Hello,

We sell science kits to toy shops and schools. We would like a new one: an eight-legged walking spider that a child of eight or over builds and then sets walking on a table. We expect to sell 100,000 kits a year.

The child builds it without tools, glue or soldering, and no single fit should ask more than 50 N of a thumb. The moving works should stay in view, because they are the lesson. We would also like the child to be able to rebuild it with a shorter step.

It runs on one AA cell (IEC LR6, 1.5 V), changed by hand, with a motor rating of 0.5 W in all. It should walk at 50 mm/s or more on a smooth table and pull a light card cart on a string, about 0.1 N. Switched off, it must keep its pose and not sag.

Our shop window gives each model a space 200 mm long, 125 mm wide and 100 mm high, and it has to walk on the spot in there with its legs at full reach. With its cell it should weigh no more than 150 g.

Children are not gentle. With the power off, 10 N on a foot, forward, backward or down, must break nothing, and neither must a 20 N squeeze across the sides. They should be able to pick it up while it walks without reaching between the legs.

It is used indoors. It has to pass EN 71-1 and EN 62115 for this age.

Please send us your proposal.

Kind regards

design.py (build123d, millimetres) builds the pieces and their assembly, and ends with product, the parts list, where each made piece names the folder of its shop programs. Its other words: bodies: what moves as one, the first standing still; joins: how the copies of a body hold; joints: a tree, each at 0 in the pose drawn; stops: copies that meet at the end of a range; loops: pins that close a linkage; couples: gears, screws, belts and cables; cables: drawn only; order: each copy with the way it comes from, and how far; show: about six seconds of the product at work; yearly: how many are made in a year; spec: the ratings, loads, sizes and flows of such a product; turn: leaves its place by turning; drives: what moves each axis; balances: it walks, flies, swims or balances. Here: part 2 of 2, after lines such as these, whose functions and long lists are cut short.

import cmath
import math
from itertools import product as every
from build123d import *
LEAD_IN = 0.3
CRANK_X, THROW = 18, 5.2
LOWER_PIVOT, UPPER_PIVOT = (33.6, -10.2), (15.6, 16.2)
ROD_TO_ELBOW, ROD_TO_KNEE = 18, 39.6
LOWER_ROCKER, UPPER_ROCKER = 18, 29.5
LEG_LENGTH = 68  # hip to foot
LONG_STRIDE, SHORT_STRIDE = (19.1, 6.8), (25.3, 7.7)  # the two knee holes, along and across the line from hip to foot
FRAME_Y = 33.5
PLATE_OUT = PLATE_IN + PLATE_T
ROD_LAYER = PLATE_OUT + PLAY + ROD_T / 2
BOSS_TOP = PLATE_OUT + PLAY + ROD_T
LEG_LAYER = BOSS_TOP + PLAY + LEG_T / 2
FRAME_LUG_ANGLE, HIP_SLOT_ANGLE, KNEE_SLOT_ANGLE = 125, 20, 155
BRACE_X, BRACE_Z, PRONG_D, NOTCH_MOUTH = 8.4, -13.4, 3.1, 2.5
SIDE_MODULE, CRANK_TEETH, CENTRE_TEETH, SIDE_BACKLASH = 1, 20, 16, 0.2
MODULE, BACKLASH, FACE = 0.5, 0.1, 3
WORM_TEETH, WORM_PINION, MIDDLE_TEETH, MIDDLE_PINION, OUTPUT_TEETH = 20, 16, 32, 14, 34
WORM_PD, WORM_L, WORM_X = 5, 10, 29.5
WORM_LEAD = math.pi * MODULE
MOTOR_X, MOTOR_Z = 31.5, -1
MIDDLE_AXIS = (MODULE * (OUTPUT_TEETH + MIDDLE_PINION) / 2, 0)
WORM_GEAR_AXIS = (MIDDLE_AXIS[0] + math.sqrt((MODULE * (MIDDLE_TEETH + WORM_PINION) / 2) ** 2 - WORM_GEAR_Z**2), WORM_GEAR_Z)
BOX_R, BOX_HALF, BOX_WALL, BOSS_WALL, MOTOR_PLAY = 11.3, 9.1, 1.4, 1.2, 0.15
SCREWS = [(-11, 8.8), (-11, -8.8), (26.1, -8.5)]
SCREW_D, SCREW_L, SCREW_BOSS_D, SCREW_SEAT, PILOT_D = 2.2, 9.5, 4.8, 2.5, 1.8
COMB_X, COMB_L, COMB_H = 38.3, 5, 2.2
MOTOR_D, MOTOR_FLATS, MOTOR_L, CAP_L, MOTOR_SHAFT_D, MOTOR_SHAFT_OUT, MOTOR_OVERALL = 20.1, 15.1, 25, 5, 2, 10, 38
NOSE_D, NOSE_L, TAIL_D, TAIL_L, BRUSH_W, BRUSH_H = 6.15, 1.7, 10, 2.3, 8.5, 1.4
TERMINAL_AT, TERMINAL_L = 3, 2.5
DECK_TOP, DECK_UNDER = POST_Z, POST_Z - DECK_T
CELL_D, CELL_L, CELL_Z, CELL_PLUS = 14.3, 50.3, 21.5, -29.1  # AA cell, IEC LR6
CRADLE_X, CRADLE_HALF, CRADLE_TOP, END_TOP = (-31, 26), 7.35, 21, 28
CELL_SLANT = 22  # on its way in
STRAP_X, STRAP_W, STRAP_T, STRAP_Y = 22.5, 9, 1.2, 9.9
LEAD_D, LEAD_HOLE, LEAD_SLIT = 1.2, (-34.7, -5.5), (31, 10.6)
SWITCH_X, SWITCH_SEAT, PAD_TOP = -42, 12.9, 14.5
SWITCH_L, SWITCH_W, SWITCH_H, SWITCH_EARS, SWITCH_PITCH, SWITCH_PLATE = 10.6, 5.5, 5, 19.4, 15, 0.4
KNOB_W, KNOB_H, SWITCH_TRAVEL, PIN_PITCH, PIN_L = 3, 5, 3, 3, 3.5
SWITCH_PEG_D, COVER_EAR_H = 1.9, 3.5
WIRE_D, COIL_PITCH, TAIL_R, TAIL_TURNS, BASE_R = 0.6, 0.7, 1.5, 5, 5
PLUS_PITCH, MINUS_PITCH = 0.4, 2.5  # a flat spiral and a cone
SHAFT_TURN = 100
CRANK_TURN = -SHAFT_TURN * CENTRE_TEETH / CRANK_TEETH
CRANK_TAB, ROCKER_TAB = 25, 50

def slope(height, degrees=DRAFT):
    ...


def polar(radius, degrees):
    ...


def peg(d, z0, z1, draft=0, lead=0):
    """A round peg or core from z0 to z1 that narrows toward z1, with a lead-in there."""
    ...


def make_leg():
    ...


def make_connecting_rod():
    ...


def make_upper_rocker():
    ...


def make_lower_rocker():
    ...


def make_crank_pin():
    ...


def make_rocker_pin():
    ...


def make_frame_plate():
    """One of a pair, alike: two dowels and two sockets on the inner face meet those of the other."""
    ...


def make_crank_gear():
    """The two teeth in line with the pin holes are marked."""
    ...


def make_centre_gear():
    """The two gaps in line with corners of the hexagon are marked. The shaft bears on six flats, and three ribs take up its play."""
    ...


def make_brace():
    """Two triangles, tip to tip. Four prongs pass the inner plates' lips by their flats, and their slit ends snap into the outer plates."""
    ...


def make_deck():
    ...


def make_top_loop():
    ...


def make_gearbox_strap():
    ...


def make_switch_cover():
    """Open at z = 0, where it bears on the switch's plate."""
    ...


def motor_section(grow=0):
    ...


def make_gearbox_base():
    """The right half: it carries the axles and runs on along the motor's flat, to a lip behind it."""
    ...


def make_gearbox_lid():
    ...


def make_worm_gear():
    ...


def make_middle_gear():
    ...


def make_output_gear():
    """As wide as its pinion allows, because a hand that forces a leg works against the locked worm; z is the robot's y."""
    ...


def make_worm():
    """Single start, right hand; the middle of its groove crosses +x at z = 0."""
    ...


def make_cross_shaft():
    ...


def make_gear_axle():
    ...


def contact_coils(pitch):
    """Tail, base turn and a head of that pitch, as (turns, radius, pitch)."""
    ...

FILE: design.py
def contact_points(coils):
    """A contact's centre line: the eye stands out from the tail's end, and the base turn rests on z = 0."""
    at, angle, z = complex(TAIL_R), 0, WIRE_D / 2 - TAIL_TURNS * COIL_PITCH
    points = []
    for a in range(-360, 0, 30):
        up, y = polar(TAIL_R, a)
        points.append((TAIL_R - COIL_PITCH * a / 360, y, z - TAIL_R + up))
    for turns, radius, pitch in coils:
        centre = at - cmath.rect(radius, angle)
        for _ in range(round(turns * 12)):
            points.append((at.real, at.imag, z))
            angle, z = angle + math.pi / 6, z + pitch / 12
            at = centre + cmath.rect(radius, angle)
    return [*points, (at.real, at.imag, z)]


def coiled_contact(coils):
    with BuildPart() as contact:
        with BuildLine() as wire:
            path = Spline(*contact_points(coils))
        with BuildSketch(Plane(path @ 0, z_dir=path % 0)):
            Circle(WIRE_D / 2)
        sweep(path=wire.line, is_frenet=True)
    return contact.part


def make_plus_contact():
    return coiled_contact(contact_coils(PLUS_PITCH))


def make_minus_spring():
    return coiled_contact(contact_coils(MINUS_PITCH))


def make_motor_can():
    """Front face on z = 0, shaft toward +z, flats across y."""
    with BuildPart() as can:
        extrude(motor_section(), amount=CAP_L - MOTOR_L)
        fillet(can.edges().group_by(Axis.Z)[-1], 0.8)
        add(peg(NOSE_D, 0, NOSE_L))
        add(peg(MOTOR_SHAFT_D + 0.06, -MOTOR_L, NOSE_L), mode=Mode.SUBTRACT)
    return can.part


def make_motor_end_cap():
    with BuildPart() as cap:
        extrude(Pos(Z=-MOTOR_L) * motor_section(), amount=CAP_L, dir=(0, 0, 1))
        fillet(cap.edges().group_by(Axis.Z)[0], 0.5)
        with Locations((0, MOTOR_FLATS / 2, CAP_L / 2 - MOTOR_L)):
            Box(BRUSH_W, 2 * BRUSH_H, CAP_L - 1)
        add(peg(TAIL_D, -MOTOR_L, -MOTOR_L - TAIL_L, lead=LEAD_IN))
        with Locations((0, -TAIL_D / 2, -MOTOR_L)):
            Box(TAIL_D, 2.9, TAIL_L, align=(Align.CENTER, Align.CENTER, Align.MAX), mode=Mode.SUBTRACT)
        with Locations(*[(way * MOTOR_D / 2, 0, CAP_L / 2 - MOTOR_L) for way in (-1, 1)]):
            Box(2, 2, CAP_L, mode=Mode.SUBTRACT)
        add(peg(MOTOR_SHAFT_D + 0.06, -MOTOR_OVERALL, 0), mode=Mode.SUBTRACT)
    return cap.part


def make_motor_terminal():
    with BuildPart() as terminal:
        with BuildSketch(Plane.YZ):
            Rectangle(TERMINAL_L, 1.8, align=(Align.MIN, Align.CENTER))
            with Locations((TERMINAL_L - 0.9, 0)):
                Circle(0.4, mode=Mode.SUBTRACT)
        extrude(amount=0.15, both=True)
    return terminal.part


def make_motor_rotor():
    with BuildPart() as rotor:
        add(peg(MOTOR_SHAFT_D, MOTOR_SHAFT_OUT - MOTOR_OVERALL, MOTOR_SHAFT_OUT, lead=LEAD_IN))
    return rotor.part


def make_switch_body():
    """The plate's top face on z = 0."""
    with BuildPart() as body:
        with BuildSketch():
            RectangleRounded(SWITCH_W, SWITCH_EARS, 1.5)
            with Locations((0, -SWITCH_PITCH / 2), (0, SWITCH_PITCH / 2)):
                Circle(SWITCH_PEG_D / 2 + 0.15, mode=Mode.SUBTRACT)
        extrude(amount=-SWITCH_PLATE)
        Box(SWITCH_W, SWITCH_L, SWITCH_H, align=(Align.CENTER, Align.CENTER, Align.MAX))
        with Locations(*[(0, k * PIN_PITCH, -SWITCH_H) for k in (-1, 0, 1)]):
            Box(0.4, 1.5, PIN_L, align=(Align.CENTER, Align.CENTER, Align.MAX))
        Box(KNOB_W + 0.1, KNOB_W + SWITCH_TRAVEL, 2, align=(Align.CENTER, Align.CENTER, Align.MAX), mode=Mode.SUBTRACT)
    return body.part


def make_switch_knob():
    with BuildPart() as knob:
        with BuildSketch(Plane.XY.offset(-2)):
            Rectangle(KNOB_W, KNOB_W)
        extrude(amount=KNOB_H + 2)
        chamfer(knob.edges().group_by(Axis.Z)[-1], LEAD_IN)
    return knob.part


def make_cell():
    with BuildPart() as cell:
        Cylinder(CELL_D / 2, CELL_L - 1.2, align=(Align.CENTER, Align.CENTER, Align.MIN))
        chamfer(cell.edges().filter_by(GeomType.CIRCLE), 0.4)
        add(peg(5.1, CELL_L - 1.2, CELL_L))
    return cell.part


def make_screw():
    with BuildPart() as screw:
        with BuildSketch(Plane.XZ):
            Polygon((0, -SCREW_L), (0.2, -SCREW_L), (SCREW_D / 2, 1.8 - SCREW_L), (SCREW_D / 2, 0), (2.1, 0), (2.1, 1.05), (1.4, 1.8), (0, 1.8), align=None)
        revolve(axis=Axis.Z)
        for angle in (0, 90):
            with Locations((0, 0, 1.8)):
                Box(2.2, 0.5, 1.8, rotation=(0, 0, angle), mode=Mode.SUBTRACT)
    return screw.part


# The mechanism's pose. Points of a leg are complex numbers, x + iz, as for a front leg.
def angle_of(line):
    return math.degrees(cmath.phase(line))


def meshed(turn, teeth, other, toward):
    """Where a tooth of the other gear points, if one of this gear points to turn and the other lies toward that angle."""
    return toward + 180 + 180 / other - (turn - toward) * teeth / other


def crossing(a, from_a, b, from_b):
    span = abs(b - a)
    along = (from_a**2 - from_b**2 + span**2) / (2 * span)
    return a + (b - a) / span * complex(along, math.sqrt(from_a**2 - along**2))


class Linkage:
    """One leg: on the frame at that side, on its face toward -y or +y, at the rear (-1) or front (1) end."""

    def __init__(self, number, side, face, end):
        self.number, self.side, self.face, self.end = number, side, face, end
        self.name = f"{'right' if side < 0 else 'left'} {'front' if end > 0 else 'rear'} {'outer' if face == side else 'inner'}"
        throw = -face * cmath.rect(THROW, math.radians(CRANK_TURN))
        self.lower, self.upper = complex(*LOWER_PIVOT), complex(*UPPER_PIVOT)
        self.pin = CRANK_X + complex(end * throw.real, throw.imag)
        self.elbow = crossing(self.pin, ROD_TO_ELBOW, self.lower, LOWER_ROCKER)
        self.knee = self.pin + (self.elbow - self.pin) * ROD_TO_KNEE / ROD_TO_ELBOW
        self.hip = crossing(self.upper, UPPER_ROCKER, self.knee, math.hypot(*LONG_STRIDE))
        self.foot = self.hip + (self.knee - self.hip) / complex(*LONG_STRIDE) * LEG_LENGTH

    def at(self, point, layer):
        return [self.end * point.real, self.side * FRAME_Y + self.face * layer, HEIGHT + point.imag]

    def place(self, point, line, layer, up=None):
        return Plane(self.at(point, layer), x_dir=(self.end * line.real, 0, line.imag), z_dir=(0, up or self.face, 0)).location

    def copy(self, piece):
        return f"{piece}-{self.number}"


CORNERS = list(every((-1, 1), (-1, 1)))
LEGS = [Linkage(k + 1, *which) for k, which in enumerate(every((-1, 1), (-1, 1), (-1, 1)))]
HEIGHT = round(max(-leg.foot.imag for leg in LEGS) - 0.2, 1)  # of the cross shaft, with the body level
MIDDLE_TURN = meshed(SHAFT_TURN, OUTPUT_TEETH, MIDDLE_PINION, 0)
WORM_GEAR_TURN = meshed(MIDDLE_TURN, MIDDLE_TEETH, WORM_PINION, angle_of(complex(*WORM_GEAR_AXIS) - complex(*MIDDLE_AXIS)))
WORM_TURN = 360 * (WORM_GEAR_AXIS[0] + math.radians(WORM_GEAR_TURN + 90) * MODULE * WORM_TEETH / 2 - WORM_X) / WORM_LEAD


def spot(x, y, z):
    return [x, y, HEIGHT + z]


def on_y(point, y=0, turn=0, up=-1):
    """Places a piece with its z along y, and its x turned from the robot's x toward z."""
    x, z = polar(1, turn)
    return Plane(spot(point[0], y, point[1]), x_dir=(x, 0, z), z_dir=(0, up, 0)).location


def on_x(x, z, way):
    return Plane(spot(x, 0, z), x_dir=(0, 0, 1), z_dir=(way, 0, 0)).location


if __name__ == "__main__":
    body, motor, switch = Pos(Z=HEIGHT), on_x(MOTOR_X, MOTOR_Z, -1), Pos(*spot(SWITCH_X, 0, SWITCH_SEAT))
    plate, crank_gear, centre_gear, axle, screw = make_frame_plate(), make_crank_gear(), make_centre_gear(), make_gear_axle(), make_screw()
    leg, rod, upper, lower = make_leg(), make_connecting_rod(), make_upper_rocker(), make_lower_rocker()
    crank_pin, rocker_pin, terminal = make_crank_pin(), make_rocker_pin(), make_motor_terminal()
    assembly = Compound(children=[
        body * make_deck(),  # Deck-1
        body * make_top_loop(),  # Top loop-1
        Pos(STRAP_X, 0, HEIGHT) * Plane.YZ.location * make_gearbox_strap(),  # Gearbox strap-1
        Pos(*spot(0, 0, BRACE_Z)) * make_brace(),  # Brace-1
        on_x(CELL_PLUS + CELL_L, CELL_Z, -1) * make_cell(),  # Cell-1
        on_x(CRADLE_X[1], CELL_Z, -1) * make_minus_spring(),  # Minus spring-1
        on_x(CRADLE_X[0], CELL_Z, 1) * make_plus_contact(),  # Plus contact-1
        switch * make_switch_body(),  # Switch body-1
        switch * Pos(Y=SWITCH_TRAVEL / 2) * make_switch_knob(),  # Switch knob-1
        switch * Pos(Z=-SWITCH_PLATE) * make_switch_cover(),  # Switch cover-1
        on_y((0, 0)) * make_gearbox_base(),  # Gearbox base-1
        on_y((0, 0)) * make_gearbox_lid(),  # Gearbox lid-1
        *[on_y(point, -SCREW_SEAT) * screw for point in SCREWS],  # Screw
        motor * make_motor_can(),  # Motor can-1
        motor * make_motor_end_cap(),  # Motor end cap-1
        *[motor * Pos(x, MOTOR_FLATS / 2 + BRUSH_H, CAP_L / 2 - MOTOR_L) * terminal for x in (TERMINAL_AT, -TERMINAL_AT)],  # Motor terminal
        motor * make_motor_rotor(),  # Motor rotor-1
        on_x(WORM_X, MOTOR_Z, -1) * Rot(Z=WORM_TURN) * make_worm(),  # Worm-1
        *[on_y(point) * axle for point in (WORM_GEAR_AXIS, MIDDLE_AXIS)],  # Gear axle
        on_y(WORM_GEAR_AXIS, 0, WORM_GEAR_TURN, 1) * make_worm_gear(),  # Worm gear-1
        on_y(MIDDLE_AXIS, 0, MIDDLE_TURN, 1) * make_middle_gear(),  # Middle gear-1
        on_y((0, 0), 0, SHAFT_TURN, 1) * make_output_gear(),  # Output gear-1
        on_y((0, 0), 0, SHAFT_TURN) * make_cross_shaft(),  # Cross shaft-1
        *[on_y((0, 0), side * FRAME_Y, 90 + 90 * face, face) * plate for side, face in CORNERS],  # Frame plate
        *[on_y((0, 0), side * FRAME_Y, SHAFT_TURN) * centre_gear for side in (-1, 1)],  # Centre gear
        *[on_y((end * CRANK_X, 0), side * FRAME_Y, CRANK_TURN) * crank_gear for side, end in CORNERS],  # Crank gear
        *[k.place(k.hip, k.foot - k.hip, LEG_LAYER, -k.end) * leg for k in LEGS],  # Leg
        *[k.place(k.pin, k.knee - k.pin, ROD_LAYER) * rod for k in LEGS],  # Connecting rod
        *[k.place(k.upper, k.hip - k.upper, ROD_LAYER) * upper for k in LEGS],  # Upper rocker
        *[k.place(k.lower, k.elbow - k.lower, LEG_LAYER) * lower for k in LEGS],  # Lower rocker
        *[k.place(k.pin, complex(*polar(1, 90 - CRANK_TAB * k.end)), PLATE_OUT) * crank_pin for k in LEGS],  # Crank pin
        *[k.place(k.lower, complex(*polar(1, ROCKER_TAB)), BOSS_TOP) * rocker_pin for k in LEGS],  # Rocker pin
    ])

BLUE, THIN_BLUE, DEEP_BLUE = "#6a68dc translucent plastic", "#3a36d8 clear plastic", "#3d3fc8 translucent plastic"
SMOKE, CLEAR, GREEN = "#786246 clear plastic", "clear", "#6cc427 plastic"
MOTOR, SWITCH = "130 size DC motor 1.5 V 0.5 W 9000 rpm", "slide switch SS-12F15 50 V 0.5 A"
Y = [0, -1, 0]


def made(name, material, finish, **more):
    return {name: {"folder": name.lower().replace(" ", "_"), "material": material, "finish": finish, **more}}


def crank(side, end):
    return f"{'right' if side < 0 else 'left'} {'front' if end > 0 else 'rear'} crank"


def leg_joints(k):
    return [
        {"name": f"{k.name} rod", "type": "hinge", "on": crank(k.side, k.end), "moves": f"{k.name} rod", "at": k.at(k.pin, ROD_LAYER), "axis": Y},
        {"name": f"{k.name} knee", "type": "hinge", "on": f"{k.name} rod", "moves": f"{k.name} leg", "at": k.at(k.knee, LEG_LAYER), "axis": Y},
        {"name": f"{k.name} lower pivot", "type": "hinge", "on": "body", "moves": f"{k.name} lower rocker", "at": k.at(k.lower, LEG_LAYER), "axis": Y},
        {"name": f"{k.name} upper pivot", "type": "hinge", "on": "body", "moves": f"{k.name} upper rocker", "at": k.at(k.upper, ROD_LAYER), "axis": Y},
    ]


def twisted_in(k, what, point, angle, way):
    """A bayonet step: the piece comes from way along y with its lugs in line, and is turned back by angle."""
    return {"put": [what], "turn": {"at": k.at(point, ROD_LAYER), "axis": [0, -k.end, 0], "angle": angle}, "from": [0, way * k.face, 0], "travel": 12}


def leg_steps(k):
    leg_line, rod_line, rocker_line = angle_of(k.foot - k.hip), angle_of(k.knee - k.pin), angle_of(k.hip - k.upper)
    return [
        {"group": f"{k.name} linkage", "steps": [
            {"put": [k.copy("Leg")]},
            twisted_in(k, k.copy("Connecting rod"), k.knee, leg_line + KNEE_SLOT_ANGLE - rod_line, -1),
            twisted_in(k, k.copy("Upper rocker"), k.hip, leg_line + HIP_SLOT_ANGLE - rocker_line, -1),
            twisted_in(k, k.copy("Lower rocker"), k.elbow, rod_line - angle_of(k.elbow - k.lower), 1)]},
        twisted_in(k, f"@{k.name} linkage", k.upper, FRAME_LUG_ANGLE - rocker_line, 1),
        {"put": [k.copy("Rocker pin"), k.copy("Crank pin")], "from": [0, k.face, 0], "travel": 15},
    ]


def unit_steps(side):
    first, name = side + 2, "right unit" if side < 0 else "left unit"
    return [
        {"group": name, "steps": [
            {"put": [f"Frame plate-{first}"]},  # then the gears, mark to mark
            *[{"put": [gear], "from": [0, 1, 0], "travel": 15} for gear in (f"Centre gear-{(side + 3) // 2}", f"Crank gear-{first}", f"Crank gear-{first + 1}")],
            {"put": [f"Frame plate-{first + 1}"], "from": [0, 1, 0], "travel": 15},
            *[step for k in LEGS if k.side == side for step in leg_steps(k)]]},
        {"put": [f"@{name}"], "from": [0, side, 0], "travel": 35},
    ]


def lead(finish, *points):
    return {"d": LEAD_D, "finish": finish, "through": [["body", spot(*point), way] for point, way in points]}


# The leads' ends
YELLOW, BLACK = "#e0a030 plastic", "black plastic"
EYE_OUT, EYE_Z = TAIL_TURNS * COIL_PITCH - WIRE_D / 2 + TAIL_R, CELL_Z + TAIL_R + COIL_PITCH / 2  # a contact's eye, from its wall's inner face
SWITCH_PIN_Z = SWITCH_SEAT - SWITCH_H - PIN_L + LEAD_D / 2
TERMINAL_X, TERMINAL_Y = MOTOR_X + MOTOR_L - CAP_L / 2, MOTOR_FLATS / 2 + BRUSH_H + TERMINAL_L / 2
COMB_Y = BOX_HALF + COMB_H / 2

product = {
    "name": "Eight-legged walking spider kit",
    "yearly": 100000,
    "pieces": {  # the clear and tinted ABS is the transparent grade MABS
        **made("Deck", "ABS", BLUE), **made("Top loop", "ABS", THIN_BLUE), **made("Gearbox strap", "ABS", THIN_BLUE), **made("Switch cover", "ABS", THIN_BLUE),
        **made("Brace", "ABS", BLUE), **made("Frame plate", "ABS", BLUE),
        **made("Crank gear", "ABS", DEEP_BLUE), **made("Centre gear", "ABS", DEEP_BLUE), **made("Crank pin", "ABS", DEEP_BLUE), **made("Rocker pin", "ABS", DEEP_BLUE),
        **made("Leg", "ABS", SMOKE), **made("Connecting rod", "ABS", SMOKE), **made("Upper rocker", "ABS", SMOKE), **made("Lower rocker", "ABS", SMOKE),
        **made("Gearbox base", "ABS", CLEAR), **made("Gearbox lid", "ABS", CLEAR),
        **made("Worm", "acetal (POM)", "white plastic"), **made("Worm gear", "PA6", GREEN), **made("Middle gear", "acetal (POM)", GREEN), **made("Output gear", "PA6", GREEN),
        **made("Cross shaft", "steel C45", "nickel"), **made("Gear axle", "steel C45", "nickel"),
        **made("Minus spring", "spring steel", "nickel", flexible=True), **made("Plus contact", "spring steel", "nickel", flexible=True),
        "Motor can": {"bought": MOTOR, "finish": "zinc steel", "material": "steel DC01", "grams": 14.7},
        "Motor end cap": {"bought": MOTOR, "finish": "white plastic", "material": "PA6", "grams": 1.3},
        "Motor terminal": {"bought": MOTOR, "finish": "brass", "material": "brass C260"},
        "Motor rotor": {"bought": MOTOR, "finish": "steel", "material": "steel C45", "grams": 0.9},
        "Switch body": {"bought": SWITCH, "finish": "blackened steel", "material": "steel DC01", "grams": 0.8},
        "Switch knob": {"bought": SWITCH, "finish": "black plastic", "material": "PA6", "grams": 0.1},
        "Cell": {"bought": "CELL AA", "finish": "black paint", "grams": 23},
        "Screw": {"bought": f"TAPPING {SCREW_D}x{SCREW_L}"},
    },
    "bodies": {
        "body": ["Deck-1"],
        "knob": ["Switch knob-1"],
        "rotor": ["Motor rotor-1", "Worm-1"],
        "worm gear": ["Worm gear-1"],
        "middle gear": ["Middle gear-1"],
        "cross shaft": ["Cross shaft-1", "Output gear-1", "Centre gear-1", "Centre gear-2"],
        **{crank(*corner): [f"Crank gear-{n}", *[k.copy("Crank pin") for k in LEGS if (k.side, k.end) == corner]] for n, corner in enumerate(CORNERS, 1)},
        **{f"{k.name} {link}": [k.copy(piece)] for k in LEGS for link, piece in (("rod", "Connecting rod"), ("leg", "Leg"), ("upper rocker", "Upper rocker"), ("lower rocker", "Lower rocker"))},
    },
    "joins": [  # every press fit grips on crush ribs; the brace is a detent, pulled off by hand before a leg unit
        ["Worm-1", "Motor rotor-1", "press"], ["Output gear-1", "Cross shaft-1", "press"],
        ["Centre gear-1", "Cross shaft-1", "press"], ["Centre gear-2", "Cross shaft-1", "press"],
        ["Gearbox strap-1", "Deck-1", "snap"], ["Switch cover-1", "Deck-1", "press"], ["Top loop-1", "Deck-1", "press"], ["Cell-1", "Deck-1", "snap"],
        ["Minus spring-1", "Deck-1", "snap"], ["Plus contact-1", "Deck-1", "snap"],
        ["Frame plate-1", "Frame plate-2", "press"], ["Frame plate-3", "Frame plate-4", "press"],
        ["Frame plate-2", "Deck-1", "press"], ["Frame plate-3", "Deck-1", "press"],
        ["Brace-1", "Frame plate-1", "snap"], ["Brace-1", "Frame plate-4", "snap"],
        *[[k.copy("Rocker pin"), f"Frame plate-{CORNERS.index((k.side, k.face)) + 1}", "press"] for k in LEGS],
        *[[k.copy("Crank pin"), f"Crank gear-{CORNERS.index((k.side, k.end)) + 1}", "press"] for k in LEGS],
    ],
    "joints": [
        {"name": "switch", "type": "slide", "on": "body", "moves": "knob", "at": spot(SWITCH_X, 0, SWITCH_SEAT), "axis": Y, "range": [0, SWITCH_TRAVEL]},
        {"name": "cross shaft", "type": "hinge", "on": "body", "moves": "cross shaft", "at": spot(0, 0, 0), "axis": Y},
        {"name": "middle gear", "type": "hinge", "on": "body", "moves": "middle gear", "at": spot(MIDDLE_AXIS[0], 0, MIDDLE_AXIS[1]), "axis": Y},
        {"name": "worm gear", "type": "hinge", "on": "body", "moves": "worm gear", "at": spot(WORM_GEAR_AXIS[0], 0, WORM_GEAR_AXIS[1]), "axis": Y},
        {"name": "rotor", "type": "hinge", "on": "body", "moves": "rotor", "at": spot(MOTOR_X, 0, MOTOR_Z), "axis": [-1, 0, 0]},
        *[{"name": crank(side, end), "type": "hinge", "on": "body", "moves": crank(side, end), "at": spot(end * CRANK_X, side * FRAME_Y, 0), "axis": Y} for side, end in CORNERS],
        *[joint for k in LEGS for joint in leg_joints(k)],
    ],
    "stops": [{"joint": "switch", "at": end, "between": ["Switch knob-1", "Switch body-1"]} for end in (0, SWITCH_TRAVEL)],
    "loops": [
        *[{"between": [f"{k.name} rod", f"{k.name} lower rocker"], "at": k.at(k.elbow, LEG_LAYER), "axis": Y} for k in LEGS],
        *[{"between": [f"{k.name} upper rocker", f"{k.name} leg"], "at": k.at(k.hip, LEG_LAYER), "axis": Y} for k in LEGS],
    ],
    "couples": [
        {"follows": "middle gear", "drive": "cross shaft", "ratio": -OUTPUT_TEETH / MIDDLE_PINION, "between": ["Middle gear-1", "Output gear-1"]},
        {"follows": "worm gear", "drive": "middle gear", "ratio": -MIDDLE_TEETH / WORM_PINION, "between": ["Worm gear-1", "Middle gear-1"]},
        {"follows": "rotor", "drive": "worm gear", "ratio": WORM_TEETH, "between": ["Worm-1", "Worm gear-1"]},
        *[{"follows": crank(side, end), "drive": "cross shaft", "ratio": -CENTRE_TEETH / CRANK_TEETH, "between": [f"Crank gear-{n}", f"Centre gear-{(side + 3) // 2}"]} for n, (side, end) in enumerate(CORNERS, 1)],
    ],
    # The motor (1 ohm) stalls at 1.3 mN m behind the 0.4 ohm of cell, contacts and leads; 97:1 follow, which pass 47 % freshly greased and 33 % with old grease.
    # Walking asks 0.014 N m, 0.024 at most.
    "drives": [{"joint": "cross shaft", "by": ["Motor can-1", "Motor rotor-1"], "rated": 0.02, "peak": 0.04, "speed": 520}],
    "balances": True,
    # One rail: the AA cell, 1.5 V, 0.5 A walking and 1.1 A stalled. Plus contact, yellow lead, switch, yellow lead, motor, black lead, minus spring.
    # The switch drives the motor directly and is the only stop; there is no brake, encoder, sensor, board or fuse.
    # Motor and switch come with their leads soldered on; the builder passes the two bare ends through the deck and twists them into the contacts' eyes.
    # A stall exceeds the switch's 0.5 A, which is its rating for breaking 50 V; at 1.5 V it draws no arc, and its contacts take 0.04 W.
    "cables": [
        lead(YELLOW, ((CRADLE_X[0] - EYE_OUT, -TAIL_R, EYE_Z), [0.2, -1, -0.3]), ((*LEAD_HOLE, EYE_Z - 4.5), [0, 0, -1]), ((*LEAD_HOLE, DECK_UNDER), [0, 0, -1]),
             ((SWITCH_X + SWITCH_W / 2, -PIN_PITCH, SWITCH_PIN_Z), [-1, 0.1, -0.1]), ((SWITCH_X + 0.2, -PIN_PITCH, SWITCH_PIN_Z), [-1, 0, 0])),
        lead(YELLOW, ((SWITCH_X + 0.2, 0, SWITCH_PIN_Z), [1, 0, 0]), ((SWITCH_X + 6, 0, SWITCH_PIN_Z), [1, 0, 0]), ((-17, -8, -9.5), [1, 0, -0.8]), ((-8.5, -1, -13.3), [0, 1, 0]),
             ((-4, 12.3, -7.5), [1, 0.2, 0.4]), ((STRAP_X, 12.3, -1), [1, 0, 0.2]), ((COMB_X - COMB_L / 2, COMB_Y, MOTOR_Z + TERMINAL_AT), [1, 0, 0]), ((COMB_X + COMB_L / 2, COMB_Y, MOTOR_Z + TERMINAL_AT), [1, 0, 0]),
             ((TERMINAL_X - 0.15, TERMINAL_Y, MOTOR_Z + TERMINAL_AT), [1, 0, 0])),
        lead(BLACK, ((CRADLE_X[1] + EYE_OUT + TAIL_R, 0, EYE_Z), [1, 0, 0]), ((38, 6, 22), [-0.2, 1, -0.4]), ((*LEAD_SLIT, DECK_TOP + 1), [0, 0, -1]), ((*LEAD_SLIT, DECK_UNDER), [0, 0, -1]),
             ((29.5, 13.5, 1.5), [0.15, -0.1, -1]), ((COMB_X - COMB_L / 2, COMB_Y, MOTOR_Z - TERMINAL_AT), [1, 0, 0]), ((COMB_X + COMB_L / 2, COMB_Y, MOTOR_Z - TERMINAL_AT), [1, 0, 0]),
             ((TERMINAL_X - 0.15, TERMINAL_Y, MOTOR_Z - TERMINAL_AT), [1, 0, 0])),
    ],
    "order": [
        {"put": ["Deck-1"]},
        {"group": "gearbox", "steps": [
            {"put": ["Gearbox base-1"]},
            {"put": ["Gear axle-1", "Gear axle-2"], "from": [0, 1, 0], "travel": 15},
            {"group": "output", "steps": [{"put": ["Cross shaft-1"]}, {"put": ["Output gear-1"], "from": [0, 1, 0], "travel": 50}]},
            {"put": ["@output"], "from": [0, 1, 0], "travel": 45},
            {"group": "motor", "steps": [{"put": ["Motor can-1", "Motor end cap-1", "Motor terminal-1", "Motor terminal-2", "Motor rotor-1"]}, {"put": ["Worm-1"], "from": [-1, 0, 0], "travel": 12}]},
            {"put": ["@motor"], "from": [0, 1, 0], "travel": 20},
            {"put": ["Worm gear-1"], "from": [0, 1, 0], "travel": 15},
            {"put": ["Middle gear-1"], "from": [0, 1, 0], "travel": 15},  # then the grease
            {"put": ["Gearbox lid-1"], "from": [0, 1, 0], "travel": 42},
            {"put": ["Screw-1", "Screw-2", "Screw-3"], "from": [0, -1, 0], "travel": 15}]},
        {"put": ["@gearbox"], "from": [0, 0, -1], "travel": 15},
        {"put": ["Gearbox strap-1"], "from": [0, 0, -1], "travel": 30},
        {"put": ["Switch body-1", "Switch knob-1"], "from": [0, 0, -1], "travel": 15},
        {"put": ["Switch cover-1"], "from": [0, 0, -1], "travel": 15},
        {"put": ["Minus spring-1", "Plus contact-1"], "from": [0, 0, 1], "travel": 15},
        {"put": ["Top loop-1"], "from": [0, 0, 1], "travel": 22},
        *unit_steps(-1),
        *unit_steps(1),
        {"put": ["Brace-1"], "from": [0, 0, -1], "travel": 10},
        # The cell slides in aslant under the loop and onto the spring; a thumb on its plus end then swings it down into the clips.
        {"put": ["Cell-1"], "turn": {"at": spot(CELL_PLUS + CELL_L, 0, CELL_Z), "axis": [0, 1, 0], "angle": CELL_SLANT}, "from": [-1, 0, slope(1, CELL_SLANT)], "travel": 70},
    ],
    "show": [{"move": {"switch": SWITCH_TRAVEL}, "seconds": 0.5}, {"move": {"cross shaft": -1800}, "seconds": 5, "steady": True}, {"move": {"switch": 0}, "seconds": 0.5}],
    "spec": {"grams": 133, "size": [155, 108, None], "volts": 1.5, "watts": 0.5},
}
